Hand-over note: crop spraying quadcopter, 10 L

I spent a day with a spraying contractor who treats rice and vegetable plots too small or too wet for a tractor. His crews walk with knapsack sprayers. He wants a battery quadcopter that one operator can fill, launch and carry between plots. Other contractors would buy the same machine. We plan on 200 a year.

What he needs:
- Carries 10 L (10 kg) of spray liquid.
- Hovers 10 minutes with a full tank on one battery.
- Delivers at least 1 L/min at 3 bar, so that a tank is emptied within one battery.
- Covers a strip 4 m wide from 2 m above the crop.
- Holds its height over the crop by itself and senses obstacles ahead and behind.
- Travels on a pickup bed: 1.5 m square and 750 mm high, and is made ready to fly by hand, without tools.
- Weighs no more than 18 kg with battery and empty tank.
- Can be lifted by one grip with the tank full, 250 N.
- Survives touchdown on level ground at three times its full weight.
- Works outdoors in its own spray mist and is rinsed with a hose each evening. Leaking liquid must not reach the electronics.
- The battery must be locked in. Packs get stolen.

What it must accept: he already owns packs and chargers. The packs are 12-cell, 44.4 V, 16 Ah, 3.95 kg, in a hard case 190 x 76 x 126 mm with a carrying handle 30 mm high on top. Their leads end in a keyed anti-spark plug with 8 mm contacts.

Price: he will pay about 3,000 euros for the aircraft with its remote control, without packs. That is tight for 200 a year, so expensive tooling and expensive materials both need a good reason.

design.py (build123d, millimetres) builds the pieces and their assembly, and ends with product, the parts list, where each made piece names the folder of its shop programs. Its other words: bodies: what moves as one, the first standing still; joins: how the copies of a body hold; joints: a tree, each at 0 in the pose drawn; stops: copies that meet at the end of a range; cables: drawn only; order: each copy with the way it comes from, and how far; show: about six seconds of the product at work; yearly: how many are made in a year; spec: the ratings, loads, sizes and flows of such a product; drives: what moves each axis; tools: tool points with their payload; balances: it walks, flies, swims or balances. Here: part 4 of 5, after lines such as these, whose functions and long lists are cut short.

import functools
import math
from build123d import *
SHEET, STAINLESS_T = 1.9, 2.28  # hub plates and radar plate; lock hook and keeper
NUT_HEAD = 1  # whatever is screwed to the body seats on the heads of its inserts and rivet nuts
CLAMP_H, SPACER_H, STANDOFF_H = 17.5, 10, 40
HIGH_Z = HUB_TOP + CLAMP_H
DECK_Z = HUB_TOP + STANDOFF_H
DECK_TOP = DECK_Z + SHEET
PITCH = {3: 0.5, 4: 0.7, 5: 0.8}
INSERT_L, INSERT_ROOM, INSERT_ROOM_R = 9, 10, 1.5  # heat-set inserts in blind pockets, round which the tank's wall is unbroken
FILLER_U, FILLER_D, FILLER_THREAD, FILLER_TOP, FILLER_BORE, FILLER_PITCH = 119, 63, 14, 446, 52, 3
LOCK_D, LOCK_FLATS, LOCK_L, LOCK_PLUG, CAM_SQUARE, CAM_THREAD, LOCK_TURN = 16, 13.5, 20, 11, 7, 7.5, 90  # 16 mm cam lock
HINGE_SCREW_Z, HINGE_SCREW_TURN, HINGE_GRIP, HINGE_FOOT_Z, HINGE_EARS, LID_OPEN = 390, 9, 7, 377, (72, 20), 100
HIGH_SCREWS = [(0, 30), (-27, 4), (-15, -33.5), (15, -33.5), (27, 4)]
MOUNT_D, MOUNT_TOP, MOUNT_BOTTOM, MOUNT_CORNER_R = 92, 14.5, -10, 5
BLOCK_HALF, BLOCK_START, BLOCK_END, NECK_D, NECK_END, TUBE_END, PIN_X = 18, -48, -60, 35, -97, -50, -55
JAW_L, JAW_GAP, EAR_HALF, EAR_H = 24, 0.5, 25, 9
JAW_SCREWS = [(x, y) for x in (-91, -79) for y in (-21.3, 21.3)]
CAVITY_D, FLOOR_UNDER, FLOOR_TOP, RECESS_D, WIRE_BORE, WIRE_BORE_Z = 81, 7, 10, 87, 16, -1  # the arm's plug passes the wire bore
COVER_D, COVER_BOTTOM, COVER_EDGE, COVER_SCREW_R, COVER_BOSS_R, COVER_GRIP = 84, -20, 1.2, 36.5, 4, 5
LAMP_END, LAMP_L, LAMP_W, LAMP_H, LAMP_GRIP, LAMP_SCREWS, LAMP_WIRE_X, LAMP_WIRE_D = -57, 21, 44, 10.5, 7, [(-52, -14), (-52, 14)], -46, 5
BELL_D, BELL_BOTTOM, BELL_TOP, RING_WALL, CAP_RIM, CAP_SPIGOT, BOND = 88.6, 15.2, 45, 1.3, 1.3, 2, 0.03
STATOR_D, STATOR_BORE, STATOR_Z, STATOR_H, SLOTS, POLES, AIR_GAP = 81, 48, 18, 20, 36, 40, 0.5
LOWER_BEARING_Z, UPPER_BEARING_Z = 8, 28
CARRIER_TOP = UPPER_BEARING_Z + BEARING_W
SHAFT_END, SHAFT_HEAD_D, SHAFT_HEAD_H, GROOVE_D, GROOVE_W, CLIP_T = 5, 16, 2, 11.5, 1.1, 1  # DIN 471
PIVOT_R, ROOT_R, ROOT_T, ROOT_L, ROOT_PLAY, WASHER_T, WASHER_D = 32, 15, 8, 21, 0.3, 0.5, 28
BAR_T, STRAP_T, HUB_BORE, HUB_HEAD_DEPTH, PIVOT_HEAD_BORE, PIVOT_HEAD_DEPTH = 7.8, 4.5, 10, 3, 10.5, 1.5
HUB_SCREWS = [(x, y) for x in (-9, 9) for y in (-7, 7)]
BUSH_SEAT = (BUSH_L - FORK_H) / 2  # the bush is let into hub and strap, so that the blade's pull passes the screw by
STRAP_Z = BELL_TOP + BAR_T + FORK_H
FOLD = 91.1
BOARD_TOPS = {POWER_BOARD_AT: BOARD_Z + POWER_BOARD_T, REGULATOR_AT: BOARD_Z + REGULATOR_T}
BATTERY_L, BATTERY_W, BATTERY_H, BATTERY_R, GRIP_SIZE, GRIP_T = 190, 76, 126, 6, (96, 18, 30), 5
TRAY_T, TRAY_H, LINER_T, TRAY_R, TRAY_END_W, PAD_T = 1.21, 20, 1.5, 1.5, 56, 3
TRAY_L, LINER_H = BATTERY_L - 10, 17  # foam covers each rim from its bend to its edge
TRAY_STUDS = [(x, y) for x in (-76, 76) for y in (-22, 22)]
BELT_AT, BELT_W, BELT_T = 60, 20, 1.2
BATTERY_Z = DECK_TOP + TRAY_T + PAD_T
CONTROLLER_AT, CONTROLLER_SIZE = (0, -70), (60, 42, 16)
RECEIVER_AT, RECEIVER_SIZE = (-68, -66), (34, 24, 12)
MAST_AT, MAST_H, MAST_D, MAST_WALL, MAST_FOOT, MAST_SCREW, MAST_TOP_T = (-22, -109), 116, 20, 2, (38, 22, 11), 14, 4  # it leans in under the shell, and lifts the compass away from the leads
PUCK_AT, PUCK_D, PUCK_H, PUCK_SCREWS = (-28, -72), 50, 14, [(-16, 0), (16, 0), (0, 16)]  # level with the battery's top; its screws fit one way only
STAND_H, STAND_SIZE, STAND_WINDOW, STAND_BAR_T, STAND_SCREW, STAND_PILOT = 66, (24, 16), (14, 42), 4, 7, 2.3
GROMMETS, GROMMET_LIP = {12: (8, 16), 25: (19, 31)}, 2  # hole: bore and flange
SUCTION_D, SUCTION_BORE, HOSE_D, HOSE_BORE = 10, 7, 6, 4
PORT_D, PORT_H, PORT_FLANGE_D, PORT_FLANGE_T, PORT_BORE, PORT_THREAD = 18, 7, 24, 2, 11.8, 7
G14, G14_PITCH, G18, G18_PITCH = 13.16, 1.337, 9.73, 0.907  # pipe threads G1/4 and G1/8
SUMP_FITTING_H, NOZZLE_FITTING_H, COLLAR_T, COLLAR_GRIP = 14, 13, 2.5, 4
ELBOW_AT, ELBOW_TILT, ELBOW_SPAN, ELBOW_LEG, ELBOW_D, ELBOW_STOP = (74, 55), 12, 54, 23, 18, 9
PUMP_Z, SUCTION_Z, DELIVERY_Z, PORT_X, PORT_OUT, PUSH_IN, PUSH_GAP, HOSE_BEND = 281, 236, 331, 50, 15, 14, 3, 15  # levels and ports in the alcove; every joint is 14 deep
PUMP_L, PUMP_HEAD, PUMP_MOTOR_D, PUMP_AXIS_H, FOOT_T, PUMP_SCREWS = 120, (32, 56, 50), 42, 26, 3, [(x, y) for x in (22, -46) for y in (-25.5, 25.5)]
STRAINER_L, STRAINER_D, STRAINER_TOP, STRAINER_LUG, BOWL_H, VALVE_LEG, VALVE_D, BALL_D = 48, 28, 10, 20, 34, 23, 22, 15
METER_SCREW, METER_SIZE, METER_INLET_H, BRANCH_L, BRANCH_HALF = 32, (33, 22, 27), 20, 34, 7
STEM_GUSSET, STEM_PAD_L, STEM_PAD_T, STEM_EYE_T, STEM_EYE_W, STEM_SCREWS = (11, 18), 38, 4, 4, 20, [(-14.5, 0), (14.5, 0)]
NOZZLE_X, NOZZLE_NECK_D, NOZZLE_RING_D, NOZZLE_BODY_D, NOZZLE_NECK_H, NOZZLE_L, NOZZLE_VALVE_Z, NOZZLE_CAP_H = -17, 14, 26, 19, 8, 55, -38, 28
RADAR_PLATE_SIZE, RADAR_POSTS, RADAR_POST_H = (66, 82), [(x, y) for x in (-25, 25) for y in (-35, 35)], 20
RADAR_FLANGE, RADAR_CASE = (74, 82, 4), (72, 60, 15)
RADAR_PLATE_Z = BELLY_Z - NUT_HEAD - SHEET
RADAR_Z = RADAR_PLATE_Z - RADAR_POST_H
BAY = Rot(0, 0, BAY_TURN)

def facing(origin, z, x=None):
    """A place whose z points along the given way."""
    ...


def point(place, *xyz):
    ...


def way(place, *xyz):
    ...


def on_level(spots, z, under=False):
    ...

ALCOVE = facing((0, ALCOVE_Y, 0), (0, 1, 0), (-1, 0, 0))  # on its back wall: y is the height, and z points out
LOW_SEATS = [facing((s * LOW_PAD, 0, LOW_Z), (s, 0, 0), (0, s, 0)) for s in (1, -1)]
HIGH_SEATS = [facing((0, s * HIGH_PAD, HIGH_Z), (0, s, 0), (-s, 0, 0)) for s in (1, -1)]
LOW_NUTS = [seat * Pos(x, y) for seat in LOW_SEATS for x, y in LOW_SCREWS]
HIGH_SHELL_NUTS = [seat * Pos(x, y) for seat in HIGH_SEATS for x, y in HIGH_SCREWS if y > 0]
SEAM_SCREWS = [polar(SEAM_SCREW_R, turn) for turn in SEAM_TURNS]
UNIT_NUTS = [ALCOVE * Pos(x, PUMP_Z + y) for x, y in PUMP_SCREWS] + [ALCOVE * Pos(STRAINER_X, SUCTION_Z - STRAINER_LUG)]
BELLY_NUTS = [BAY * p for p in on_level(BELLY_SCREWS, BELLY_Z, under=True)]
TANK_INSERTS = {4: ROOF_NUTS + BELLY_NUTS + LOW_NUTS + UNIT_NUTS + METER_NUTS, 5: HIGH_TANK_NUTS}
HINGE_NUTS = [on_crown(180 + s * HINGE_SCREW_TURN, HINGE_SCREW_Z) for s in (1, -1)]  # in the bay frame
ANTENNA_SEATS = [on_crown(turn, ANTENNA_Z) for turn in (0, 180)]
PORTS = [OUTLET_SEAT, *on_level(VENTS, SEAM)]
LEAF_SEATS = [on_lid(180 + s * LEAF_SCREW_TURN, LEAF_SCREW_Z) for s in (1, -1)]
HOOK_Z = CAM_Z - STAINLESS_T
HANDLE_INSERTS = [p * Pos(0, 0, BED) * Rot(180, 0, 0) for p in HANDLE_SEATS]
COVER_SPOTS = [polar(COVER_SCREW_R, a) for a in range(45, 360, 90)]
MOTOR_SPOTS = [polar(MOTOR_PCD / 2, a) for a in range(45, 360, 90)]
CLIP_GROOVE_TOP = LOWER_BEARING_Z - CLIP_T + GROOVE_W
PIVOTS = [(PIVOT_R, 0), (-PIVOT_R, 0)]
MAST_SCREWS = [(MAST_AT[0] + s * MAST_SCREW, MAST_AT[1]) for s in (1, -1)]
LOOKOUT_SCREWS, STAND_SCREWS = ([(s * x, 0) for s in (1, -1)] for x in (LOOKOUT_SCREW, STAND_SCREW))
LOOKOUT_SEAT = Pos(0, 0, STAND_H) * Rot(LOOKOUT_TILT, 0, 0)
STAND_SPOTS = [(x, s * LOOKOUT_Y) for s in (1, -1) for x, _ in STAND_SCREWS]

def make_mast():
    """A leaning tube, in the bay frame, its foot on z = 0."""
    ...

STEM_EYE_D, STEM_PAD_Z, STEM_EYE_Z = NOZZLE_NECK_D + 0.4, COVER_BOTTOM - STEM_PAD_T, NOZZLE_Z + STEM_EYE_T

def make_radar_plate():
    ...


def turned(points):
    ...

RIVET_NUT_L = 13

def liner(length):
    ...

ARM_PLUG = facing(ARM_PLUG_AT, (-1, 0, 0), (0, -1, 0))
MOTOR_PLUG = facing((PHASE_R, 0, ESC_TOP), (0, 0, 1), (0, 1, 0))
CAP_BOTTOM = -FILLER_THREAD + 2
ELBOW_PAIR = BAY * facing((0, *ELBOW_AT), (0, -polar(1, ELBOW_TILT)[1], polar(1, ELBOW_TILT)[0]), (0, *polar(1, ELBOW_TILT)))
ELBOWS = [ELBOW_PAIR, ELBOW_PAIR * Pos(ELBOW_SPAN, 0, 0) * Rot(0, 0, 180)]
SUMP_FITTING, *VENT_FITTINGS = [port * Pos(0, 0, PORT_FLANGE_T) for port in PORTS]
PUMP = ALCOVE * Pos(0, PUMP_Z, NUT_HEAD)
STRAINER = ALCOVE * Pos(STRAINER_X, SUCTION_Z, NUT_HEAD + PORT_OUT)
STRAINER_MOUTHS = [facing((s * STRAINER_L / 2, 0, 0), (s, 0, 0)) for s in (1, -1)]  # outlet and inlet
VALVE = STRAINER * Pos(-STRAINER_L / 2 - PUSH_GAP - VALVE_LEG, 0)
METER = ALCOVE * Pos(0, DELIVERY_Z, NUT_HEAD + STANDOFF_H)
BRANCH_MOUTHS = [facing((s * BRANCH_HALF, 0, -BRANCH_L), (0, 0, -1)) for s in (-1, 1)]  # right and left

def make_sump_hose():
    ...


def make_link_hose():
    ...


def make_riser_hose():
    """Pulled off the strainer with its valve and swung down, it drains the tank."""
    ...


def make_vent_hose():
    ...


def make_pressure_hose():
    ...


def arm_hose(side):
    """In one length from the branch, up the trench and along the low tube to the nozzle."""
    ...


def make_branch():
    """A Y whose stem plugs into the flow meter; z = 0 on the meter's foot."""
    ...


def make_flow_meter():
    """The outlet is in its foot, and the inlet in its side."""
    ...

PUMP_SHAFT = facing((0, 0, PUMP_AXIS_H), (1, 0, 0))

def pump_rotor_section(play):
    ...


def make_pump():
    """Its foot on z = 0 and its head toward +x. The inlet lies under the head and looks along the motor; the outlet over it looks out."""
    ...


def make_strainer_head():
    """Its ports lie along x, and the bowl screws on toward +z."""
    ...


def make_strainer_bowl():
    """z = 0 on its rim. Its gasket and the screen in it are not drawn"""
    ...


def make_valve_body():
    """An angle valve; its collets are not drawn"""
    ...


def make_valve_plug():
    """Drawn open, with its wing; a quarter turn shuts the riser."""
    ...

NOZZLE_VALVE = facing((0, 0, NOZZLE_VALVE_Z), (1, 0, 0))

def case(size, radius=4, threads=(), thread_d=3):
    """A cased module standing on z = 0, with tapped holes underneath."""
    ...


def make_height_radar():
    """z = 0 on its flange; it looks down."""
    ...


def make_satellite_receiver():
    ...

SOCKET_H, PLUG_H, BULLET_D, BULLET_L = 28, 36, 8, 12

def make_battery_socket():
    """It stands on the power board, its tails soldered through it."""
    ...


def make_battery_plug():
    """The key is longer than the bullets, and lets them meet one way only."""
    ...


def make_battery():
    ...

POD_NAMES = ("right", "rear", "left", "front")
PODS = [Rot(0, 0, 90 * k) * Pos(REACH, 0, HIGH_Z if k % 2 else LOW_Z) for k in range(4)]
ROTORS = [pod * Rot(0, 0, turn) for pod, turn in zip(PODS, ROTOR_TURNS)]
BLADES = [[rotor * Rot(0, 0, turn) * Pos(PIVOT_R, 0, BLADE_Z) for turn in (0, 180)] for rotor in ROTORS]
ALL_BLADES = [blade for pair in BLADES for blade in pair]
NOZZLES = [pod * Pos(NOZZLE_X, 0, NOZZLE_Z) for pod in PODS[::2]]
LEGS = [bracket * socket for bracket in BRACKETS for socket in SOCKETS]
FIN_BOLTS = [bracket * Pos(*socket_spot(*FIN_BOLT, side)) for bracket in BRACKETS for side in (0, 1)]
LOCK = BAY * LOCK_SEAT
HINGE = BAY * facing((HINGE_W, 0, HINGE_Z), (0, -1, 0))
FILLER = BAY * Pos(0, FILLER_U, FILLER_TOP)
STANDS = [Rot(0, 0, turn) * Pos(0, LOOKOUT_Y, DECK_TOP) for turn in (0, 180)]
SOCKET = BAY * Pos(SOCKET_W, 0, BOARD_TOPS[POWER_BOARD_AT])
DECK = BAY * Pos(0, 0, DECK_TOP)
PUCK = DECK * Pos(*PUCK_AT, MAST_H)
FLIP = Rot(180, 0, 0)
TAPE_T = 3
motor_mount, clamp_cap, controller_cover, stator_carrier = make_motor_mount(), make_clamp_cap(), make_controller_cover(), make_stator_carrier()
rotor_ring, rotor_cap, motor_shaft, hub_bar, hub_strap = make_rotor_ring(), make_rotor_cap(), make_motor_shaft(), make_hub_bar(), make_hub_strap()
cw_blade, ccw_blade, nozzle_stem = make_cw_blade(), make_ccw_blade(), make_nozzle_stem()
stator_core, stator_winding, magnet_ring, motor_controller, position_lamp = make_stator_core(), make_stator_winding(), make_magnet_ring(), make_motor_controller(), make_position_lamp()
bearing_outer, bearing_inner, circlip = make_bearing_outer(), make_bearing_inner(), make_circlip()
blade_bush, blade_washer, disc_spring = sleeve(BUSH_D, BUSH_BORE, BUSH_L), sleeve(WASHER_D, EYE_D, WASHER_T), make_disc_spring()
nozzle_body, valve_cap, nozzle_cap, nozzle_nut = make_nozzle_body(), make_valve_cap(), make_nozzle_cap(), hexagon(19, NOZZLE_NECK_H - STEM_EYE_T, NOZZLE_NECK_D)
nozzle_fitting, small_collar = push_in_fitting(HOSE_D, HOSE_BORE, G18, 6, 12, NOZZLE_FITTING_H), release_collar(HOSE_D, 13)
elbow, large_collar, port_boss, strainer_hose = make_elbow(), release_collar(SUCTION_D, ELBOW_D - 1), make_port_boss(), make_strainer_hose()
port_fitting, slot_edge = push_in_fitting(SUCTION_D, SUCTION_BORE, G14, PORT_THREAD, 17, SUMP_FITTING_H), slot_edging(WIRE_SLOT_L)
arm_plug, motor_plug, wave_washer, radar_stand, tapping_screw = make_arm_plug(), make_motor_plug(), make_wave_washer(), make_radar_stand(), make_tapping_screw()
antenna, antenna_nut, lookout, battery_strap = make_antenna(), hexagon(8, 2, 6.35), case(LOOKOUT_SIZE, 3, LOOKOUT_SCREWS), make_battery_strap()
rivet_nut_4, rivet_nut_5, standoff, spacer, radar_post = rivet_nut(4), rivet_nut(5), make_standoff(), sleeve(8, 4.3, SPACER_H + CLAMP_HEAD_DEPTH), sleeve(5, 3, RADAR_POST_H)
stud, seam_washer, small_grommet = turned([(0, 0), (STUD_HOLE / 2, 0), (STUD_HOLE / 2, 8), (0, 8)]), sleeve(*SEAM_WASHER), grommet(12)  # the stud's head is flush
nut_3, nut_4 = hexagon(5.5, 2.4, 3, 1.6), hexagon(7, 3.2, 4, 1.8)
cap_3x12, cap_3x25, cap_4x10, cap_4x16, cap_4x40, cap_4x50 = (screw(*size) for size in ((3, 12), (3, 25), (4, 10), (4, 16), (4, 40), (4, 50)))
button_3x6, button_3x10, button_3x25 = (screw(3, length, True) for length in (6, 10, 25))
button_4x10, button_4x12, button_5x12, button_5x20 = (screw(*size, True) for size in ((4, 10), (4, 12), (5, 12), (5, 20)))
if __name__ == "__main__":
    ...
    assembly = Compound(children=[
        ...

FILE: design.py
        *[DECK * Pos(0, s * (BATTERY_W + LINER_T) / 2, TRAY_H) * liner(TRAY_L) for s in (1, -1)],  # Side liner
        *[DECK * Pos(s * (BATTERY_L + LINER_T) / 2, 0, TRAY_H) * Rot(0, 0, 90) * liner(TRAY_END_W) for s in (1, -1)],  # End liner
        *[DECK * p * stud for p in on_level(TRAY_STUDS, TRAY_T, under=True)],  # Tray stud
        *[DECK * p * nut_3 for p in on_level(TRAY_STUDS, -SHEET, under=True)],  # Tray nut
        BAY * Pos(0, 0, BATTERY_Z) * make_battery(),  # Battery-1
        *[BAY * Pos(s * BELT_AT, 0, DECK_Z) * battery_strap for s in (1, -1)],  # Battery strap
        SOCKET * make_battery_socket(),  # Battery socket-1
        SOCKET * Pos(0, 0, SOCKET_H) * make_battery_plug(),  # Battery plug-1
        DECK * Pos(*CONTROLLER_AT) * case((*CONTROLLER_SIZE[:2], TAPE_T), 2),  # Damping pad-1
        DECK * Pos(*CONTROLLER_AT, TAPE_T) * case(CONTROLLER_SIZE),  # Flight controller-1
        DECK * Pos(*RECEIVER_AT) * case(RECEIVER_SIZE, 3),  # Radio receiver-1
        DECK * make_mast(),  # Mast-1
        *[DECK * p * tapping_screw for p in on_level(MAST_SCREWS, -SHEET, under=True)],  # Mast screw
        PUCK * make_satellite_receiver(),  # Satellite receiver-1
        *[PUCK * p * button_3x10 for p in on_level(PUCK_SCREWS, -MAST_TOP_T, under=True)],  # Receiver screw with nylon patch
        *[p * radar_stand for p in STANDS],  # Radar stand
        *[p * tapping_screw for p in on_level(STAND_SPOTS, DECK_Z, under=True)],  # Stand screw
        *[p * LOOKOUT_SEAT * lookout for p in STANDS],  # Obstacle radar
        *[p * LOOKOUT_SEAT * q * button_3x10 for p in STANDS for q in on_level(LOOKOUT_SCREWS, -STAND_BAR_T, under=True)],  # Unit screw with nylon patch

        *[p * motor_mount for p in PODS],  # Motor mount
        *[p * facing((NECK_END, 0, 0), (1, 0, 0), (0, 1, 0)) * clamp_cap for p in PODS],  # Clamp cap
        *[p * q * button_3x25 for p in PODS for q in on_level(JAW_SCREWS, -EAR_H, under=True)],  # Pod clamp screw
        *[p * q * nut_3 for p in PODS for q in on_level(JAW_SCREWS, EAR_H)],  # Pod clamp nut
        *[p * Pos(PIN_X, 0, BLOCK_HALF) * button_3x6 for p in PODS],  # Pin screw with thread lock
        *[p * controller_cover for p in PODS],  # Controller cover
        *[p * motor_controller for p in PODS],  # Motor controller
        *[p * ARM_PLUG * arm_plug for p in PODS],  # Arm plug
        *[p * MOTOR_PLUG * motor_plug for p in PODS],  # Motor plug
        *[p * q * cap_3x12 for p in PODS for q in on_level(COVER_SPOTS, MOUNT_BOTTOM - COVER_GRIP, under=True)],  # Cover screw with thread lock
        *[p * position_lamp for p in PODS],  # Position lamp
        *[p * q * cap_3x12 for p in PODS for q in on_level(LAMP_SCREWS, -BLOCK_HALF - LAMP_GRIP, under=True)],  # Lamp screw with nylon patch
        *[p * stator_carrier for p in PODS],  # Stator carrier
        *[p * q * cap_4x10 for p in PODS for q in on_level(MOTOR_SPOTS, FLOOR_UNDER, under=True)],  # Motor screw with thread lock
        *[p * stator_core for p in PODS],  # Stator core
        *[p * stator_winding for p in PODS],  # Stator winding
        *[p * Pos(0, 0, z) * bearing_outer for p in PODS for z in (LOWER_BEARING_Z, UPPER_BEARING_Z)],  # Bearing outer ring
        *[p * Pos(0, 0, z) * bearing_inner for p in PODS for z in (LOWER_BEARING_Z, UPPER_BEARING_Z)],  # Bearing inner ring
        *[p * rotor_ring for p in ROTORS],  # Rotor ring
        *[p * magnet_ring for p in ROTORS],  # Magnet ring
        *[p * rotor_cap for p in ROTORS],  # Rotor cap
        *[p * motor_shaft for p in ROTORS],  # Motor shaft
        *[p * Pos(0, 0, CARRIER_TOP) * wave_washer for p in ROTORS],  # Wave washer
        *[p * Pos(0, 0, CLIP_GROOVE_TOP - GROOVE_W) * circlip for p in ROTORS],  # Circlip
        *[p * Pos(0, 0, BELL_TOP) * hub_bar for p in ROTORS],  # Propeller hub
        *[p * Pos(0, 0, STRAP_Z) * hub_strap for p in ROTORS],  # Hub strap
        *[p * q * cap_3x25 for p in ROTORS for q in on_level(HUB_SCREWS, STRAP_Z + STRAP_T - HUB_HEAD_DEPTH)],  # Hub screw with thread lock
        *[p * cw_blade for p in BLADES[0] + BLADES[2]],  # Propeller blade CW
        *[p * ccw_blade for p in BLADES[1] + BLADES[3]],  # Propeller blade CCW
        *[p * Pos(0, 0, -ROOT_T / 2 - WASHER_T - BUSH_SEAT) * blade_bush for p in ALL_BLADES],  # Pivot bush
        *[p * Pos(0, 0, z) * blade_washer for p in ALL_BLADES for z in (-ROOT_T / 2 - WASHER_T, ROOT_T / 2)],  # Friction washer
        *[p * Pos(0, 0, ROOT_T / 2 + WASHER_T) * disc_spring for p in ALL_BLADES],  # Disc spring
        *[p * q * button_5x20 for p in ROTORS for q in on_level(PIVOTS, STRAP_Z + STRAP_T - PIVOT_HEAD_DEPTH)],  # Pivot screw with thread lock

        *[p * port_boss for p in PORTS],  # Port boss
        *[p * port_fitting for p in VENT_FITTINGS],  # Vent fitting
        *[p * Pos(0, 0, SUMP_FITTING_H) * large_collar for p in VENT_FITTINGS],  # Vent fitting collar
        Location() * make_vent_hose(),  # Vent hose-1
        SUMP_FITTING * port_fitting,  # Sump fitting-1
        SUMP_FITTING * Pos(0, 0, SUMP_FITTING_H) * large_collar,  # Sump fitting collar-1
        *[p * elbow for p in ELBOWS],  # Elbow
        *[p * q * large_collar for p in ELBOWS for q in (Pos(0, 0, ELBOW_LEG), facing((ELBOW_LEG, 0, 0), (1, 0, 0)))],  # Elbow collar
        Location() * make_sump_hose(),  # Sump hose-1
        Location() * make_link_hose(),  # Link hose-1
        Location() * make_riser_hose(),  # Riser hose-1
        VALVE * make_valve_body(),  # Shut-off valve-1
        VALVE * make_valve_plug(),  # Valve plug-1
        *[STRAINER * p * strainer_hose for p in STRAINER_MOUTHS],  # Strainer hose
        STRAINER * make_strainer_head(),  # Strainer head-1
        STRAINER * Pos(0, 0, STRAINER_TOP) * make_strainer_bowl(),  # Strainer bowl-1
        PUMP * make_pump(),  # Pump-1
        PUMP * PUMP_SHAFT * turned(pump_rotor_section(0)),  # Pump rotor-1
        *[p * Pos(0, 0, NUT_HEAD + FOOT_T) * button_4x10 for p in UNIT_NUTS],  # Foot screw with nylon patch
        Location() * make_pressure_hose(),  # Pressure hose-1
        METER * make_flow_meter(),  # Flow meter-1
        *[METER * Pos(s * METER_SCREW, 0, FOOT_T) * button_4x10 for s in (1, -1)],  # Meter screw with nylon patch
        METER * make_branch(),  # Branch-1
        *[METER * p * small_collar for p in BRANCH_MOUTHS],  # Branch collar
        Location() * arm_hose(1),  # Right hose-1
        Location() * arm_hose(-1),  # Left hose-1
        *[p * nozzle_stem for p in PODS[::2]],  # Nozzle stem
        *[p * q * button_3x10 for p in PODS[::2] for q in on_level(STEM_SCREWS, STEM_PAD_Z, under=True)],  # Stem screw with thread lock
        *[p * nozzle_body for p in NOZZLES],  # Nozzle body
        *[p * NOZZLE_VALVE * valve_cap for p in NOZZLES],  # Check valve cap
        *[p * Pos(0, 0, -NOZZLE_L) * nozzle_cap for p in NOZZLES],  # Nozzle cap
        *[p * Pos(0, 0, STEM_EYE_T) * nozzle_nut for p in NOZZLES],  # Nozzle nut
        *[p * Pos(0, 0, NOZZLE_NECK_H) * nozzle_fitting for p in NOZZLES],  # Nozzle fitting
        *[p * Pos(0, 0, NOZZLE_NECK_H + NOZZLE_FITTING_H) * small_collar for p in NOZZLES],  # Nozzle fitting collar

        BAY * Pos(0, 0, RADAR_PLATE_Z) * make_radar_plate(),  # Radar plate-1
        *[p * Pos(0, 0, NUT_HEAD + SHEET) * button_4x10 for p in BELLY_NUTS],  # Belly screw with thread lock
        *[BAY * p * radar_post for p in on_level(RADAR_POSTS, RADAR_Z)],  # Radar post
        *[BAY * p * button_3x10 for p in on_level(RADAR_POSTS, RADAR_PLATE_Z + SHEET)],  # Post screw with thread lock
        BAY * Pos(0, 0, RADAR_Z) * make_height_radar(),  # Height radar-1
        *[BAY * p * button_3x10 for p in on_level(RADAR_POSTS, RADAR_Z - RADAR_FLANGE[2], under=True)],  # Radar screw with nylon patch
    ])


# ======== Product ========

LOCKED, PATCHED = " with thread lock", " with nylon patch"  # liquid lock would crack the plastics


def c(name, *numbers):
    return [f"{name}-{n}" for n in numbers]


def every(name, count, start=1):
    return c(name, *range(start, start + count))


def share(name, k, each=1):
    """The copies that belong to pod k."""
    return every(name, each, k * each + 1)


def xyz(v):
    return [round(a, 3) for a in v]


def made(material, finish, **more):
    return {"material": material, "finish": finish, **more}


def unit(name, material, finish, grams, **more):
    return {"bought": name, "material": material, "finish": finish, "grams": grams, **more}


def thread(male, d, pitch, start, end):
    return {"male": male, "d": d, "pitch": pitch, "from": list(start), "to": list(end)}


def upright(male, d, pitch, z0, z1, spots=((0, 0),)):
    return [thread(male, d, pitch, (x, y, z0), (x, y, z1)) for x, y in spots]


def fastener(standard):
    return {"bought": standard, "material": "stainless steel A2", "finish": "stainless steel"}


def tubing(d, inside, grams):
    return unit(f"polyurethane hose {d} x {inside}, 10 bar", "polyurethane", "#e8e6df plastic", grams, flexible=True, tube=d)


AL, AL_SHEET, BLACK, TUBE_GREY, WHITE = "aluminium 6061-T6", "aluminium 5052-H32", "#1c1c1f anodised aluminium", "#323236 anodised aluminium", "#e6e4ec plastic"
LOCK_NAME, NOZZLE_NAME = "cam lock 16 x 20, 2 keys", "anti-drip spray nozzle with 100-mesh tip strainer, flat fan 110-015, 0.6 L/min at 3 bar"
PUMP_NAME = "diaphragm pump 5 L/min with 5 bar bypass valve, brushless motor 48 V 60 W with driver, sealed to IP67"
VALVE_NAME, STRAINER_NAME, BRANCH_NAME = "push-in angle shut-off valve, 10 mm tube, FKM seals", "line strainer with screw-off bowl, 80 mesh, push-in 10 mm, FKM gasket", "plug-in push-in Y, 6 mm tube and stem"
MOTOR_NAME = "frameless brushless outrunner motor 8120, 100 KV, 48 V 2800 W, sensorless"
SUMP_FITTING_NAME, NOZZLE_FITTING_NAME, ELBOW_NAME = "short push-in fitting G1/4, 10 mm tube", "short push-in fitting G1/8, 6 mm tube", "push-in union elbow, 10 mm tube"

MADE = {
    "Tank": made("HDPE", WHITE), "Filler neck": made("HDPE", WHITE, threads=upright(True, FILLER_D, FILLER_PITCH, 0, -FILLER_THREAD)),
    "Shell": made("HDPE", WHITE), "Lid": made("ASA", "#26262a plastic"),
    **{name: made("PA12", "black paint") for name in ("Handle", "Hinge block", "Hinge leaf")},
    **{name: made("PA12", "white plastic") for name in ("Lock pad", "Radar stand", "Mast", "Lead bush")},
    **{name: made("stainless steel 304", "stainless steel") for name in ("Lock hook", "Lock keeper", "Catch pin")},
    **{name: made("foam", "black foam") for name in ("Battery pad", "Neck gasket", "Flange gasket", "Channel plug", "Trench plug")},
    "Low arm tube": made(AL, TUBE_GREY), "High arm tube": made(AL, TUBE_GREY), "Leg": made("aluminium 7075-T6", TUBE_GREY), "Foot": made("rubber EPDM", "black rubber"),
    **{name: made(AL, BLACK) for name in ("Sleeve flange", "Arm flange", "Leg bracket", "Hub clamp", "Motor mount", "Clamp cap", "Controller cover", "Stator carrier", "Rotor cap", "Propeller hub", "Hub strap", "Nozzle stem")},
    **{name: made(AL_SHEET, BLACK) for name in ("Hub plate", "Deck plate", "Battery tray", "Radar plate")},
    "Rotor ring": made("mild steel S235", "black paint"), "Motor shaft": made("stainless steel 420", "stainless steel"),
    "Propeller blade CW": made("PBT-GF30", "#242224 plastic"), "Propeller blade CCW": made("PBT-GF30", "#242224 plastic"),
    "Port boss": made("HDPE", WHITE), "Power board": made("FR4", "green board"), "Regulator board": made("FR4", "green board"),
}
BOUGHT = {
    **{f"Rivet nut M{d}": unit(f"closed-end sealing rivet nut M{d}, knurled, flat head, wall 3", "stainless steel A2", "stainless steel", d / 2, set=True, threads=upright(False, d, PITCH[d], NUT_HEAD, 1 - RIVET_NUT_L)) for d in (4, 5)},
    **{f"Tank insert M{d}": unit(f"blind heat-set insert M{d} x {INSERT_L}, knurled, with head", "stainless steel A2", "stainless steel", grams, threads=upright(False, d, PITCH[d], NUT_HEAD, 1 - INSERT_L)) for d, grams in ((4, 2.1), (5, 2.5))},
    "Handle insert": {"bought": "INSERT M4x6"}, "Board post": {"bought": "STANDOFF M3x6"}, "Tray stud": {"bought": "STUD M3x8"},
    **{name: fastener(standard) for standard, names in {
        "ISO7380 M3x6": ("Board screw" + LOCKED, "Pin screw" + LOCKED), "ISO7380 M3x10": ("Post screw" + LOCKED, "Radar screw" + PATCHED, "Unit screw" + PATCHED, "Receiver screw" + PATCHED, "Stem screw" + LOCKED),
        "ISO7380 M3x25": ("Pod clamp screw",), "TAPPING 2.9x9.5": ("Stand screw", "Mast screw"), "ISO7380 M4x6": ("Cam screw" + PATCHED,),
        "ISO7380 M4x10": ("Deck screw" + LOCKED, "Belly screw" + LOCKED, "Handle screw" + PATCHED, "Foot screw" + PATCHED, "Meter screw" + PATCHED),
        "ISO7380 M4x12": ("Sleeve flange screw" + LOCKED, "Keeper screw" + LOCKED, "Seam screw" + PATCHED), "ISO4017 M5x10": ("Catch screw" + LOCKED,), "ISO7089 M5": ("Catch washer",),
        "ISO7380 M5x12": ("Arm flange screw" + LOCKED,), "ISO7380 M5x20": ("Pivot screw" + LOCKED,), "ISO4762 M3x12": ("Cover screw" + LOCKED, "Lamp screw" + PATCHED),
        "ISO4762 M4x16": ("Leg clamp screw",), "ISO4762 M3x25": ("Hub screw" + LOCKED,), "ISO4762 M4x10": ("Motor screw" + LOCKED,), "ISO4762 M4x40": ("High clamp bolt",),
        "ISO4762 M4x50": ("Hinge pin", "Low clamp bolt"), "ISO4026 M8x12": ("Bracket set screw" + LOCKED,),
        "ISO10511 M3": ("Pod clamp nut", "Tray nut", "Leaf nut"), "ISO10511 M4": ("Hinge nut", "Clamp nut", "Leg clamp nut")}.items() for name in names},
    "Standoff": unit("male-female hexagon standoff M4 x 40 + 8, 7 across flats, aluminium", "aluminium", "aluminium", 4.5, threads=upright(True, 4, 0.7, 0, -8) + upright(False, 4, 0.7, STANDOFF_H, STANDOFF_H - 10)),
    "Seam washer": unit("large washer ISO 7093 M4, 4.3 x 12 x 1", "stainless steel A2", "stainless steel", 0.8),
    **{name: unit(f"one-way slotted security screw M{d} x {length}, round head", "stainless steel A2", "stainless steel", grams, threads=upright(True, d, PITCH[d], 0, -length))
       for name, d, length, grams in (("Leaf screw", 3, 12, 0.9), ("Hinge screw" + PATCHED, 4, 16, 2.1))},
    "Radar post": unit("aluminium round spacer M3 x 20, threaded, outside 5", "aluminium", BLACK, 0.7, threads=upright(False, 3, 0.5, 0, RADAR_POST_H)),
    "Clamp spacer": unit("aluminium round spacer M4 x 15, plain, outside 8", "aluminium", "aluminium", 1.5),
    "Pivot bush": unit("ground spacer sleeve 5.3 x 10 x 12, stainless", "stainless steel", "stainless steel", 5.3),
    "Friction washer": unit("stainless shim washer 10.2 x 28 x 0.5", "stainless steel", "stainless steel", 2.1),
    "Disc spring": unit("disc spring DIN 2093 C, 20 x 10.2 x 0.5, 254 N, stainless, free height 1.15", "stainless spring steel", "stainless steel", 0.9, flexible=True),
    "Circlip": unit("shaft circlip DIN 471 12 x 1, groove 11.5 x 1.1", "stainless spring steel", "stainless steel", 0.5, flexible=True),
    "Bearing outer ring": {"bought": "BEARING 6001"}, "Bearing inner ring": {"bought": "BEARING 6001"},  # sealed, clearance C3
    "Wave washer": unit("wave spring washer 12 x 18 x 0.2, for 12 mm shaft, 25 N", "spring steel", "bright steel", 0.2, flexible=True),
    "Stator core": unit(MOTOR_NAME, "electrical steel", "#3f6b4a paint", 205), "Stator winding": unit(MOTOR_NAME, "copper", "copper", 125), "Magnet ring": unit(MOTOR_NAME, "neodymium", "nickel", 62),
    "Motor controller": unit("potted sensorless FOC motor controller 52 V 80 A, round, for a motor mount", "FR4", "#17402a plastic", 80),
    "Arm plug": unit("latching keyed plug, sealed to IP67, two poles of 60 A and a signal pin", "PA6", "#e0b400 plastic", 4),
    "Motor plug": unit("flanged keyed three-pole plug, sealed to IP67, 60 A", "PA6", "#e0b400 plastic", 5),
    "Position lamp": unit("LED position lamp 5 V 1 W, sealed", "polycarbonate", "#d9d6d0 plastic", 10),
    "Lock barrel": unit(LOCK_NAME, "zinc die-cast", "chrome", 13, threads=upright(True, LOCK_D, 1, 0, -LOCK_L)), "Lock plug": unit(LOCK_NAME, "zinc die-cast", "chrome", 11, threads=upright(False, 4, 0.7, HOOK_Z + 0.2, HOOK_Z + CAM_THREAD)),
    "Lock nut": unit("thin panel nut M16 x 1", "zinc steel", "zinc steel", 2.2, threads=upright(False, LOCK_D, 1, 0, 2.5)), "Keys": unit(LOCK_NAME, "brass", "brass", 6),
    "Antenna": unit("rod antenna 2.4 GHz, SMA bulkhead", "TPE", "black plastic", 9, threads=upright(True, 6.35, 0.706, 0, -10)),
    "Antenna nut": unit("SMA nut 1/4-36", "brass", "brass", 0.5, threads=upright(False, 6.35, 0.706, 0, 2)),
    "Filler cap": unit("winged screw cap 63 mm with gasket and breather valve", "PP", "#1f4fb0 plastic", 26, threads=upright(False, FILLER_D, FILLER_PITCH, 0, CAP_BOTTOM)),
    "Filler sieve": unit("filler basket sieve 52 mm", "PP", "white plastic", 10),
    "Strainer head": unit(STRAINER_NAME, "PP", "black plastic", 19, threads=upright(True, STRAINER_D - 4, 1.5, STRAINER_TOP, STRAINER_TOP + 8)),
    "Strainer bowl": unit(STRAINER_NAME, "PP", "white plastic", 10, threads=upright(False, STRAINER_D - 4, 1.5, 0, 8)),
    "Shut-off valve": unit(VALVE_NAME, "acetal", "black plastic", 16), "Valve plug": unit(VALVE_NAME, "acetal", "#1f3fb8 plastic", 6),
    "Battery": unit("lithium polymer battery 12S 44.4 V 16 Ah, in a hard case with handle, with protection board and thermistor", "lithium polymer", "#2b2d33 plastic", 3950),
    "Battery strap": unit("hook-and-loop band 20 mm", "webbing", "#b3261e fabric", 9, flexible=True),
    **{f"{size} grommet": unit(f"rubber grommet for a {hole} mm hole, {hole} x {GROMMETS[hole][0]}, 2 mm panel", "rubber", "black rubber", grams, flexible=True) for size, hole, grams in (("Large", 25, 3), ("Small", 12, 1))},
    **{name: unit(f"self-adhesive foam tape {LINER_H} x {LINER_T}, {length} long", "foam", "black foam", length / 400) for name, length in (("Side liner", TRAY_L), ("End liner", TRAY_END_W))},
    "Lid seal": unit("self-adhesive soft EPDM foam tape 6 x 5", "foam", "black foam", 5), "Seam seal": unit("soft EPDM foam strip 6 x 6", "foam", "black foam", 2.5),
    **{f"{slot} edging": unit("EPDM rubber grommet strip for a 2 mm edge", "rubber", "black rubber", grams, flexible=True) for slot, grams in (("Slot", 1.5), ("Entry", 0.9))},
    "Battery socket": unit("keyed two-pole anti-spark socket for boards, 8 mm bullets, 250 A", "PA6", "#e0b400 plastic", 26),
    "Battery plug": unit("keyed two-pole anti-spark plug, 8 mm bullets, 250 A", "PA6", "#e0b400 plastic", 28),
    "Damping pad": unit("double-sided damping foam pad 60 x 42 x 3", "foam", "grey foam", 2),
    "Flight controller": unit("spraying flight controller 5 V 3 W, with inertial unit and barometer", "ABS", "#3a3f48 plastic", 60),
    "Radio receiver": unit("radio receiver and data link 2.4 GHz, 5 V 1 W", "ABS", "black plastic", 16),
    "Satellite receiver": unit("satellite receiver with compass, 5 V 0.5 W", "ABS", "black plastic", 35, threads=upright(False, 3, 0.5, 0, 8, PUCK_SCREWS)),
    "Obstacle radar": unit("obstacle radar 24 GHz, 12 V 1.5 W", "PC", "black plastic", 45, threads=upright(False, 3, 0.5, 0, 8, LOOKOUT_SCREWS)),
    "Height radar": unit("terrain radar altimeter 24 GHz, 12 V 1.5 W, sealed", "PC", "black plastic", 85),
    "Pump": unit(PUMP_NAME, "PA6-GF30", "black plastic", 290), "Pump rotor": unit(PUMP_NAME, "steel", "steel", 95),
    "Flow meter": unit("turbine flow meter 0.3 to 6 L/min, 5 V, push-in 6 mm, sealed", "acetal", "white plastic", 26),
    "Branch": unit(BRANCH_NAME, "PBT", "black plastic", 9), "Branch collar": unit(BRANCH_NAME, "acetal", "#1f3fb8 plastic", 0.3),
    **{f"{port} fitting": unit(SUMP_FITTING_NAME, "brass", "brass", 20, threads=upright(True, G14, G14_PITCH, 0, -PORT_THREAD)) for port in ("Sump", "Vent")},
    **{f"{port} fitting collar": unit(SUMP_FITTING_NAME, "acetal", "#1f3fb8 plastic", 0.5) for port in ("Sump", "Vent")},
    "Vent hose": tubing(SUCTION_D, SUCTION_BORE, 7),
    "Nozzle fitting": unit(NOZZLE_FITTING_NAME, "brass", "brass", 9, threads=upright(True, G18, G18_PITCH, 0, -6)), "Nozzle fitting collar": unit(NOZZLE_FITTING_NAME, "acetal", "#1f3fb8 plastic", 0.3),
    "Elbow": unit(ELBOW_NAME, "PBT", "black plastic", 11), "Elbow collar": unit(ELBOW_NAME, "acetal", "#1f3fb8 plastic", 0.5),
    "Sump hose": tubing(SUCTION_D, SUCTION_BORE, 5), "Link hose": tubing(SUCTION_D, SUCTION_BORE, 2), "Riser hose": tubing(SUCTION_D, SUCTION_BORE, 8), "Strainer hose": tubing(SUCTION_D, SUCTION_BORE, 1.5),
    "Pressure hose": tubing(HOSE_D, HOSE_BORE, 1.5), "Right hose": tubing(HOSE_D, HOSE_BORE, 15), "Left hose": tubing(HOSE_D, HOSE_BORE, 15),
    "Nozzle body": unit(NOZZLE_NAME, "PP", "black plastic", 20, threads=upright(True, NOZZLE_NECK_D, 1, 0, NOZZLE_NECK_H) + upright(False, G18, G18_PITCH, NOZZLE_NECK_H, 0)
                        + upright(True, NOZZLE_BODY_D, 1.5, -NOZZLE_L, -NOZZLE_L - 8) + [thread(True, NOZZLE_BODY_D - 2, 1.5, (15, 0, NOZZLE_VALVE_Z), (26, 0, NOZZLE_VALVE_Z))]),
    "Check valve cap": unit(NOZZLE_NAME, "PP", "black plastic", 8, threads=upright(False, NOZZLE_BODY_D - 2, 1.5, 15, 26)),
    "Nozzle cap": unit(NOZZLE_NAME, "acetal", "#0c9a62 plastic", 8, threads=upright(False, NOZZLE_BODY_D, 1.5, 0, -8)),
    "Nozzle nut": unit("thin nut M14 x 1, PA6", "PA6", "black plastic", 1, threads=upright(False, NOZZLE_NECK_D, 1, 0, NOZZLE_NECK_H - STEM_EYE_T)),
}

# ---- What moves
BLADE_COPIES = [c("Propeller blade CCW" if k % 2 else "Propeller blade CW", k // 2 * 2 + 1, k // 2 * 2 + 2) for k in range(4)]
BODIES, JOINTS, STOPS, DRIVES = {"frame": []}, [], [], []
for k, side in enumerate(POD_NAMES):
    rotor = f"{side} rotor"
    BODIES[rotor] = [copy for name, each in (("Rotor ring", 1), ("Magnet ring", 1), ("Rotor cap", 1), ("Motor shaft", 1), ("Circlip", 1), ("Wave washer", 1), ("Bearing inner ring", 2), ("Propeller hub", 1), ("Hub strap", 1),
                                             ("Hub screw" + LOCKED, 4), ("Pivot bush", 2), ("Friction washer", 4), ("Disc spring", 2), ("Pivot screw" + LOCKED, 2)) for copy in share(name, k, each)]
    JOINTS.append({"name": rotor, "type": "hinge", "on": "frame", "moves": rotor, "at": xyz(point(PODS[k], 0, 0, STATOR_Z)), "axis": [0, 0, 1 if k % 2 else -1]})
    DRIVES.append({"joint": rotor, "by": share("Stator core", k) + share("Magnet ring", k), "rated": 2.5, "peak": 5, "speed": 24000})  # 4,000 rpm: 100 rpm/V on 44.4 V, less the drop in the winding
    for j, copy in enumerate(BLADE_COPIES[k]):
        blade = f"{side} blade {j + 1}"
        BODIES[blade] = [copy]
        JOINTS.append({"name": blade, "type": "hinge", "on": rotor, "moves": blade, "at": xyz(BLADES[k][j].position), "axis": [0, 0, 1], "range": [-FOLD, FOLD], "holds_by": [f"Friction washer-{4 * k + 2 * j + 2}", copy]})
        STOPS += [{"joint": blade, "at": end, "between": [copy, f"Propeller hub-{k + 1}"]} for end in (-FOLD, FOLD)]
BODIES.update({"pump rotor": ["Pump rotor-1"], "valve plug": ["Valve plug-1"], "lock": ["Lock plug-1", "Lock hook-1", f"Cam screw{PATCHED}-1", "Keys-1"], "filler cap": ["Filler cap-1"],
               "lid": ["Lid-1", "Lid seal-1", "Handle-1", "Hinge leaf-1", "Lock barrel-1", "Lock pad-1", "Lock nut-1", *[copy for name in ("Handle insert", "Handle screw" + PATCHED, "Leaf screw", "Leaf nut") for copy in every(name, 2)]]})
JOINTS += [
    {"name": "pump", "type": "hinge", "on": "frame", "moves": "pump rotor", "at": xyz(point(PUMP * PUMP_SHAFT, 0, 0, -24)), "axis": xyz(way(PUMP, 1, 0, 0))},
    {"name": "valve", "type": "hinge", "on": "frame", "moves": "valve plug", "at": xyz(VALVE.position), "axis": xyz(way(VALVE, 0, 0, 1)), "range": [0, 90], "holds_by": ["Valve plug-1", "Shut-off valve-1"]},
    {"name": "lid", "type": "hinge", "on": "frame", "moves": "lid", "at": xyz(HINGE.position), "axis": xyz(way(HINGE, 0, 0, 1)), "range": [0, LID_OPEN], "holds_by": "hand"},
    # A quarter turn clockwise locks. The seal then presses the hook on its pin, and the wafers hold the plug once the key is drawn; here the keys stay in and turn with it
    {"name": "lock", "type": "hinge", "on": "lid", "moves": "lock", "at": xyz(LOCK.position), "axis": xyz(way(LOCK, 0, 0, -1)), "range": [0, LOCK_TURN], "holds_by": ["Lock plug-1", "Lock barrel-1"]},
    {"name": "filler cap", "type": "screw", "on": "frame", "moves": "filler cap", "at": xyz(FILLER.position), "axis": [0, 0, 1], "pitch": FILLER_PITCH, "range": [0, -CAP_BOTTOM / FILLER_PITCH * 360], "comes_out": True},
]
STOPS += [{"joint": "lid", "at": 0, "between": ["Lid seal-1", "Shell-1"]}, {"joint": "lid", "at": LID_OPEN, "between": ["Hinge leaf-1", "Hinge block-1"]},
          {"joint": "lock", "at": LOCK_TURN, "between": ["Lock hook-1", "Catch pin-1"]}]
DRIVES.append({"joint": "pump", "by": ["Pump-1", "Pump rotor-1"], "rated": 0.15, "peak": 0.3, "speed": 18000})

DECK_GROMMETS, LINERS = ["Large grommet-1", "Small grommet-1"], every("Side liner", 2) + every("End liner", 2)
TANK_INSERT_COPIES = [copy for d, places in TANK_INSERTS.items() for copy in every(f"Tank insert M{d}", len(places))]
JOINS = [
    *[[nut, "Shell-1", "crimp"] for nut in every("Rivet nut M4", 2) + every("Rivet nut M5", 6)],
    *[[insert, "Tank-1", "press"] for insert in TANK_INSERT_COPIES], *[[insert, "Handle-1", "press"] for insert in every("Handle insert", 2)],  # knurled and melted in
    *[[post, "Hub plate-1", "press"] for post in every("Board post", 8)], *[[stud, "Battery tray-1", "press"] for stud in every("Tray stud", 4)],
    *[join for n in range(1, 5) for join in ([f"Leg-{n}", f"Leg bracket-{(n + 1) // 2}", "clamp"], [f"Foot-{n}", f"Leg-{n}", "press"])],
    # Retaining compound leads the legs' moment into the arm tube, past the tank; the set screw clocks the bracket and backs the bond
    *[join for n in (1, 2) for join in ([f"Sleeve flange-{n}", "Low arm tube-1", "glue"], [f"Leg bracket-{n}", f"Sleeve flange-{n}", "glue"])],
    *[join for n in range(1, 5) for join in (
        [f"Stator core-{n}", f"Stator carrier-{n}", "glue"], [f"Motor controller-{n}", f"Controller cover-{n}", "glue"], [f"Motor plug-{n}", f"Motor mount-{n}", "glue"],
        [f"Magnet ring-{n}", f"Rotor ring-{n}", "glue"], [f"Rotor cap-{n}", f"Rotor ring-{n}", "glue"], [f"Motor shaft-{n}", f"Rotor cap-{n}", "press"], [f"Circlip-{n}", f"Motor shaft-{n}", "snap"])],
    *[[f"Bearing outer ring-{n}", f"Stator carrier-{(n + 1) // 2}", "press"] for n in range(1, 9)],
    *[[boss, "Tank-1", "weld"] for boss in every("Port boss", len(PORTS))], ["Filler neck-1", "Tank-1", "weld"],  # spin welded
    *[join for n in (1, 2) for join in ([f"Seam seal-{n}", "Shell-1", "press"], [f"Flange gasket-{n}", f"Arm flange-{n}", "glue"], [f"Channel plug-{n}", "Low arm tube-1", "glue"])],
    *[["Trench plug-1", f"{side} hose-1", "press"] for side in ("Right", "Left")],  # wedged in the trench, it grips both hoses
    ["Lead bush-1", "Hub plate-1", "glue"], ["Lock pad-1", "Lid-1", "glue"], ["Battery socket-1", "Power board-1", "solder"],
    ["Battery pad-1", "Battery tray-1", "glue"], ["Damping pad-1", "Deck plate-1", "glue"], ["Flight controller-1", "Damping pad-1", "glue"], ["Radio receiver-1", "Deck plate-1", "glue"],

    *[[strip, "Battery tray-1", "glue"] for strip in LINERS], ["Lid seal-1", "Lid-1", "glue"], ["Hinge leaf-1", "Lid-1", "glue"],
    *[[ring, "Deck plate-1", "snap"] for ring in DECK_GROMMETS], ["Small grommet-2", "Hub plate-1", "snap"],
    ["Slot edging-1", "Low arm tube-1", "snap"], ["Entry edging-1", "Low arm tube-1", "snap"], ["Slot edging-2", "High arm tube-1", "snap"],
    # Sprung contacts hold the plugs, and a hand pulls them
    ["Battery plug-1", "Battery socket-1", "press"], *[[f"{plug} plug-{n}", f"Motor controller-{n}", "press"] for plug in ("Arm", "Motor") for n in range(1, 5)],
    *[[strap, "Battery-1", "tie"] for strap in every("Battery strap", 2)],  # closed by hook and loop
    # Collars are captive in their fittings; toothed collets hold what is pushed in
    ["Branch-1", "Flow meter-1", "press"], *[[collar, "Branch-1", "press"] for collar in every("Branch collar", 2)],
    *[[f"Strainer hose-{n}", end, "press"] for n, beyond in ((1, "Pump-1"), (2, "Shut-off valve-1")) for end in ("Strainer head-1", beyond)],
    ["Sump fitting collar-1", "Sump fitting-1", "press"], *[[f"Elbow collar-{n}", f"Elbow-{(n + 1) // 2}", "press"] for n in range(1, 5)],
    *[[f"{port} fitting collar-{n}", f"{port} fitting-{n}", "press"] for port in ("Nozzle", "Vent") for n in (1, 2)],
    *[[f"{tube} hose-1", end, "press"] for tube, ends in {"Sump": ("Sump fitting-1", "Elbow-1"), "Link": ("Elbow-1", "Elbow-2"), "Riser": ("Elbow-2", "Shut-off valve-1"), "Pressure": ("Pump-1", "Flow meter-1"),
                                                          "Right": ("Branch-1", "Nozzle fitting-1"), "Left": ("Branch-1", "Nozzle fitting-2"), "Vent": ("Vent fitting-1", "Vent fitting-2")}.items() for end in ends],
]

# ---- Order of assembly
ABOVE, BELOW, OUTWARD, SIDEWAYS = (0, 0, 1), (0, 0, -1), way(ALCOVE, 0, 0, 1), way(ALCOVE, -1, 0, 0)


def put(copies, side=None, travel=30, **more):
    return {"put": [copies] if isinstance(copies, str) else copies, **({"from": xyz(side), "travel": travel} if side else {}), **more}


def along(name, places, start=1, travel=25):
    """Each copy comes in along the z of its own place."""
    return [put(f"{name}-{n}", way(place, 0, 0, 1), travel) for n, place in enumerate(places, start)]


def group(name, steps, side, travel):
    return [{"group": name, "steps": steps}, put("@" + name, side, travel)]


def pod_steps(k):
    n, out = k + 1, way(PODS[k], 1, 0, 0)
    bell = [put(f"Rotor cap-{n}"), put(f"Motor shaft-{n}", ABOVE, 50), put(f"Rotor ring-{n}", BELOW, 10), put(f"Magnet ring-{n}", BELOW), put(f"Wave washer-{n}", BELOW, 40)]
    motor = [put(f"Stator carrier-{n}"), put([f"Stator core-{n}", f"Stator winding-{n}"], ABOVE),
             *[put([f"Bearing outer ring-{2 * k + j}", f"Bearing inner ring-{2 * k + j}"], side, 15) for j, side in ((1, BELOW), (2, ABOVE))],
             *group(f"bell {n}", bell, ABOVE, 50), put(f"Circlip-{n}", BELOW, 8)]
    # The motor's plug goes ahead of it on its leads, into fresh sealant
    pod = [put(f"Motor mount-{n}"), put(f"Motor plug-{n}", ABOVE, 25), *group(f"motor {n}", motor, ABOVE, 20), put(share("Motor screw" + LOCKED, k, 4), BELOW)]
    # The arm's leads hang out of the open pod, and are plugged in under it
    controller = [put(f"Controller cover-{n}"), put(f"Motor controller-{n}", ABOVE, 10), *along("Arm plug", [PODS[k] * ARM_PLUG], n, 12)]
    return [*group(f"pod {n}", pod, out, 60), put(f"Pin screw{LOCKED}-{n}", ABOVE, 12), put(f"Clamp cap-{n}", BELOW), put(share("Pod clamp screw", k, 4), BELOW),
            put(share("Pod clamp nut", k, 4), ABOVE, 12), *group(f"controller {n}", controller, BELOW, 30), put(share("Cover screw" + LOCKED, k, 4), BELOW),
            put(f"Position lamp-{n}", BELOW, 10), put(share("Lamp screw" + PATCHED, k, 2), BELOW)]


def lookout_steps(n):
    up = way(STANDS[n - 1] * LOOKOUT_SEAT, 0, 0, 1)
    return group(f"lookout {n}", [put(f"Radar stand-{n}"), put(f"Obstacle radar-{n}", up, 10), put(share("Unit screw" + PATCHED, n - 1, 2), -up, 15)], ABOVE, 20)


def propeller_steps(k):
    washers = share("Friction washer", k, 4)
    return [put(share("Propeller hub", k), ABOVE), put(share("Pivot bush", k, 2), ABOVE), put(washers[::2], ABOVE), put(BLADE_COPIES[k], ABOVE), put(washers[1::2], ABOVE),
            put(share("Disc spring", k, 2), ABOVE), put(share("Hub strap", k), ABOVE), put(share("Hub screw" + LOCKED, k, 4), ABOVE), put(share("Pivot screw" + LOCKED, k, 2), ABOVE)]


def leg_steps(n):
    down, face = way(LEGS[n - 1], 0, 0, 1), FIN_BOLTS[n - 1]
    return [put(f"Leg-{n}", down, 45), put(f"Foot-{n}", down, 35), put(f"Leg clamp screw-{n}", way(face, 0, 0, 1), 20), put(f"Leg clamp nut-{n}", way(face, 0, 0, -1), 10)]


def nozzle_steps(n):
    """The driver reaches one of the stem's screws through its eye."""
    return [put(f"Nozzle stem-{n}", BELOW, 20), put(share("Stem screw" + LOCKED, n - 1, 2), BELOW, 12), put([f"{name}-{n}" for name in ("Nozzle body", "Check valve cap", "Nozzle cap")], BELOW, 15),
            put(f"Nozzle nut-{n}", ABOVE, 10), put([f"Nozzle fitting-{n}", f"Nozzle fitting collar-{n}"], ABOVE, 12)]


def seam_steps(n):
    """They go in by the hatch, through which a ball-ended driver reaches the screw."""
    u = point(BAY.inverse(), *SEAM_SCREWS[n - 1], 0).Y
    return [put(f"{name}-{n}", path=[[0, 0, 50], xyz(way(BAY, 0, -u, 70)), [0, 0, 130]]) for name in ("Seam washer", "Seam screw" + PATCHED)]


HUB_STEPS = [
    put("Hub plate-1"), put(every("Board post", 8), BELOW, 15), put("Small grommet-2", ABOVE, 10), put("Lead bush-1", ABOVE, 10),
    put(c("Hub clamp", 6, 8), ABOVE), put("High arm tube-1", ABOVE), put("Slot edging-2", (1, 0, 0), 10), put(c("Hub clamp", 5, 7), ABOVE), put(every("High clamp bolt", 4), ABOVE, 50), put(every("Clamp nut", 4, 5), BELOW, 12),
    put(every("Clamp spacer", 4), BELOW, 20), put(c("Hub clamp", 1, 3), BELOW, 50), *group("low tube", [put("Low arm tube-1"), put("Slot edging-1", ABOVE, 10), put("Entry edging-1", OUTWARD, 10)], BELOW, 50),
    put(c("Hub clamp", 2, 4), BELOW), put(every("Low clamp bolt", 4), BELOW, 60), put(every("Clamp nut", 4), ABOVE, 12),
    *group("power board", [put("Power board-1"), put("Battery socket-1", ABOVE, 10)], ABOVE, 40), put("Regulator board-1", ABOVE, 40), put(every("Board screw" + LOCKED, 8), ABOVE, 12)]
DECK_STEPS = [
    put("Deck plate-1"), put(DECK_GROMMETS, ABOVE, 10), *group("tray", [put("Battery tray-1"), put(every("Tray stud", 4), ABOVE, 12)], ABOVE, 30),
    put(every("Tray nut", 4), BELOW, 10), put("Battery pad-1", ABOVE), put(LINERS, ABOVE),
    *lookout_steps(1), *lookout_steps(2), put(every("Stand screw", 4), BELOW, 12),
    put(["Damping pad-1", "Radio receiver-1"], ABOVE), put("Flight controller-1", ABOVE),
    *group("mast", [put("Mast-1"), put("Satellite receiver-1", ABOVE, 10), put(every("Receiver screw" + PATCHED, len(PUCK_SCREWS)), BELOW, 12)], ABOVE, 30), put(every("Mast screw", 2), BELOW, 12)]
SHELL_STEPS = [
    put("Shell-1"), put(every("Seam seal", 2), BELOW, 10), *along("Rivet nut M5", HIGH_SHELL_NUTS), *along("Rivet nut M4", [BAY * p for p in HINGE_NUTS]),
    *along("Antenna", ANTENNA_SEATS), *along("Antenna nut", [p * FLIP for p in ANTENNA_SEATS], 1, 10),
    put("Hinge block-1", way(BAY, -1, 0, 0), 15), *along("Hinge screw" + PATCHED, [BAY * p for p in HINGE_NUTS])]
LID_STEPS = [
    put("Lid-1"), put("Lid seal-1", BELOW, 240), *group("handle", [put("Handle-1"), *along("Handle insert", [BAY * p for p in HANDLE_INSERTS], travel=15)], ABOVE, 20),
    *along("Handle screw" + PATCHED, [BAY * p for p in HANDLE_INSERTS], travel=15),
    put("Hinge leaf-1", way(BAY, -1, 0, 0), 15), *along("Leaf screw", [BAY * p for p in LEAF_SEATS], travel=15), *along("Leaf nut", [BAY * p * FLIP for p in LEAF_SEATS], travel=10),
    put(["Lock barrel-1", "Lock plug-1", "Keys-1"], way(LOCK, 0, 0, 1), 35), *[put(f"{name}-1", way(LOCK, 0, 0, -1), 25) for name in ("Lock pad", "Lock nut", "Lock hook", "Cam screw" + PATCHED)]]
KEEPER_STEPS = [put("Lock keeper-1"), put("Catch pin-1", way(LOCK, 0, 0, 1), 10), put("Catch washer-1", way(LOCK, 0, 0, -1), 10), put(f"Catch screw{LOCKED}-1", way(LOCK, 0, 0, -1), 15)]
PLUG_IN = [xyz(SIDEWAYS * (PUSH_IN + 1)), xyz(OUTWARD * 60)]
ALCOVE_STEPS = [
    put(["Pump-1", "Pump rotor-1"], OUTWARD, 70), put(every("Foot screw" + PATCHED, 4), OUTWARD, 15),
    {"group": "strainer", "steps": [put(["Strainer head-1", "Strainer bowl-1"]), put("Strainer hose-1", -SIDEWAYS, 20), put("Strainer hose-2", SIDEWAYS, 20)]},
    put("@strainer", path=PLUG_IN), put(f"Foot screw{PATCHED}-5", OUTWARD, 15), put(["Shut-off valve-1", "Valve plug-1"], path=PLUG_IN), put(c("Standoff", 9, 10), OUTWARD, 15),
    *group("meter", [put("Flow meter-1"), put(["Branch-1", *every("Branch collar", 2)], -OUTWARD, 20)], OUTWARD, 70), put(every("Meter screw" + PATCHED, 2), OUTWARD, 15)]
RADAR_STEPS = [put("Radar plate-1"), put(every("Radar post", 4), BELOW, 10), put(every("Post screw" + LOCKED, 4), ABOVE, 12)]
ORDER = [
    put("Tank-1"), *[step for d, places in TANK_INSERTS.items() for step in along(f"Tank insert M{d}", places, travel=15)], put("Filler neck-1", ABOVE, 10), *along("Port boss", PORTS, travel=15),
    put(["Sump fitting-1", "Sump fitting collar-1"], BELOW, 15),
    *[put([f"Vent fitting-{n}", f"Vent fitting collar-{n}"], ABOVE, 15) for n in (1, 2)],
    put("Trench plug-1", ABOVE, 55),  # with the three cables of the alcove, which lie in the trench before the hub goes on
    *group("hub", HUB_STEPS, ABOVE, 130), put(every("Standoff", 8), ABOVE, 15), put(every("Channel plug", 2), ABOVE), put("Vent hose-1", in_place="threaded"),
    *group("deck", DECK_STEPS, ABOVE, 50), put(every("Deck screw" + LOCKED, 8), ABOVE, 15),
    put("Neck gasket-1", ABOVE), *group("shell", SHELL_STEPS, ABOVE, 160), put("Filler sieve-1", ABOVE, 65), put("Filler cap-1", ABOVE, 20),
    *group("keeper", KEEPER_STEPS, ABOVE, 140), put(every("Keeper screw" + LOCKED, 2), ABOVE, 140), *[step for n in range(1, 5) for step in seam_steps(n)],
    *along("Sleeve flange", LOW_SEATS, travel=420), *along("Sleeve flange screw" + LOCKED, LOW_NUTS, travel=15),
    *along("Flange gasket", HIGH_SEATS, travel=420), *along("Arm flange", HIGH_SEATS, travel=420), *along("Arm flange screw" + LOCKED, [p for p in HIGH_SEATS for _ in HIGH_SCREWS], travel=15),
    *along("Leg bracket", LOW_SEATS, travel=400), put(every("Bracket set screw" + LOCKED, 2), BELOW, 15), *[step for n in range(1, 5) for step in leg_steps(n)],
    *[step for k in range(4) for step in pod_steps(k)], *nozzle_steps(1), *nozzle_steps(2),
    # A fish tape draws each arm hose from its slot to the window, and later the old hose draws the new one. Both ends are push-in joints in the open.
    put(["Right hose-1", "Left hose-1"], in_place="threaded"), *ALCOVE_STEPS, put("Pressure hose-1", in_place="threaded"),
    *group("radar mount", RADAR_STEPS, BELOW, 20), put(every("Belly screw" + LOCKED, 4), BELOW, 15), put("Height radar-1", BELOW, 20), put(every("Radar screw" + PATCHED, 4), BELOW, 15),
    put(["Sump hose-1", "Riser hose-1"], in_place="threaded"),
    *group("elbows", [put(["Elbow-1", *c("Elbow collar", 1, 2)]), put("Link hose-1", way(ELBOW_PAIR, 1, 0, 0), 20), put(["Elbow-2", *c("Elbow collar", 3, 4)], way(ELBOW_PAIR, 1, 0, 0), 20)], way(ELBOW_PAIR, 0, 0, -1), 20),
    put("Battery-1", ABOVE, 190), put(every("Battery strap", 2), in_place="tied"), put("Battery plug-1", ABOVE, 20),
    {"group": "lid", "steps": LID_STEPS}, put("@lid", ABOVE, 240), put("Hinge pin-1", way(HINGE, 0, 0, 1), 55), put("Hinge nut-1", way(HINGE, 0, 0, -1), 12),  # the pin's end is then riveted over its nut
    *[step for k in range(4) for step in propeller_steps(k)],
]

# ---- Wiring
# Rail 44.4 V, 77 A in loaded hover and 215 A at peak: battery > 6 AWG > keyed 250 A anti-spark plug (the isolator) > socket on the power board.
#   Each rotor motor (23 A rated, 53 A peak): its 80 A controller in the pod, fed from the power board by a 12 AWG pair; three 12 AWG phase leads.
#   Both sets of leads end in keyed, sealed 60 A plugs on the controller. As on other multirotors, no fuse lies in the rotors' path.
#   Pump motor (1.4 A, 2.6 A peak): its own driver, on its own 5 A fuse and 10 A plug of the power board; its speed signal runs in the same cable.
#   The cables of pump, flow meter and height radar leave the bay by a grommet of the hub plate, and reach the alcove by the trench.
#   Regulator board (0.35 A): a 2 A fuse of the power board, which feeds nothing else.
# Rail 12 V, 0.4 A: converter U1 of the regulator board > height radar and both obstacle radars, with their CAN pair in the same cables.
# Rail 5 V, 1.2 A: converter U2 of the regulator board > flight controller > radio receiver, satellite receiver and flow meter.
#   The flight controller's lead ends in a latching JST XA plug, and the radars' 12 V leads in JST PH plugs, so neither fits the other rail's socket.
#   Each position lamp takes 5 V from its motor controller.
# Signals: flight controller > control cable > power board > a lead to each motor controller and the pump; flow pulses and battery volts come back that way.
# The two antenna leads are coaxial, and the other thin cables hold all the cores of their plugs; each is drawn as one strand
# The motors are sensorless and have no brake. The stop is on the remote control: the flight controller then cuts all throttles and the pump.
BRIDGE_Z, LOOP_Z = DECK_Z - 4.3, HIGH_Z + 5.6  # way over the high tube; way to the low tube
POWER_Z, SIGNAL_Z, LAMP_LEAD_Z = 0.5, 4.3, -7.4  # places in the arm tubes, the last in the pod
CONTROLLER_Z = DECK_TOP + TAPE_T + CONTROLLER_SIZE[2] * 0.6


def cable(d, finish, *corners, radius=0):
    """Straight runs between the corners, and an arc of three diameters or more at each."""
    corners = [Vector(p) for p in corners]
    ways = [(b - a).normalized() for a, b in zip(corners, corners[1:])]
    through = [(corners[0], ways[0])]
    for corner, arriving, leaving in zip(corners[1:], ways, ways[1:]):
        reach = max(radius, 3 * d + 0.1) * math.tan(math.radians(arriving.get_angle(leaving)) / 2)
        through += [(corner - arriving * reach, arriving), (corner + leaving * reach, leaving)]
    through.append((corners[-1], ways[-1]))
    kept = [b for a, b in zip([None] + through, through) if a is None or (b[0] - a[0]).length > 0.5]
    return {"d": d, "finish": finish + " rubber", "through": [["frame", xyz(p), xyz(v)] for p, v in kept]}


def rise(board_at, spot, z):
    """The first two corners of a lead that leaves a board."""
    return [(board_at[0] + spot[0], board_at[1] + spot[1], height) for height in (BOARD_TOPS[board_at], z)]


def bay(w, u, z):
    return point(BAY, w, u, z)
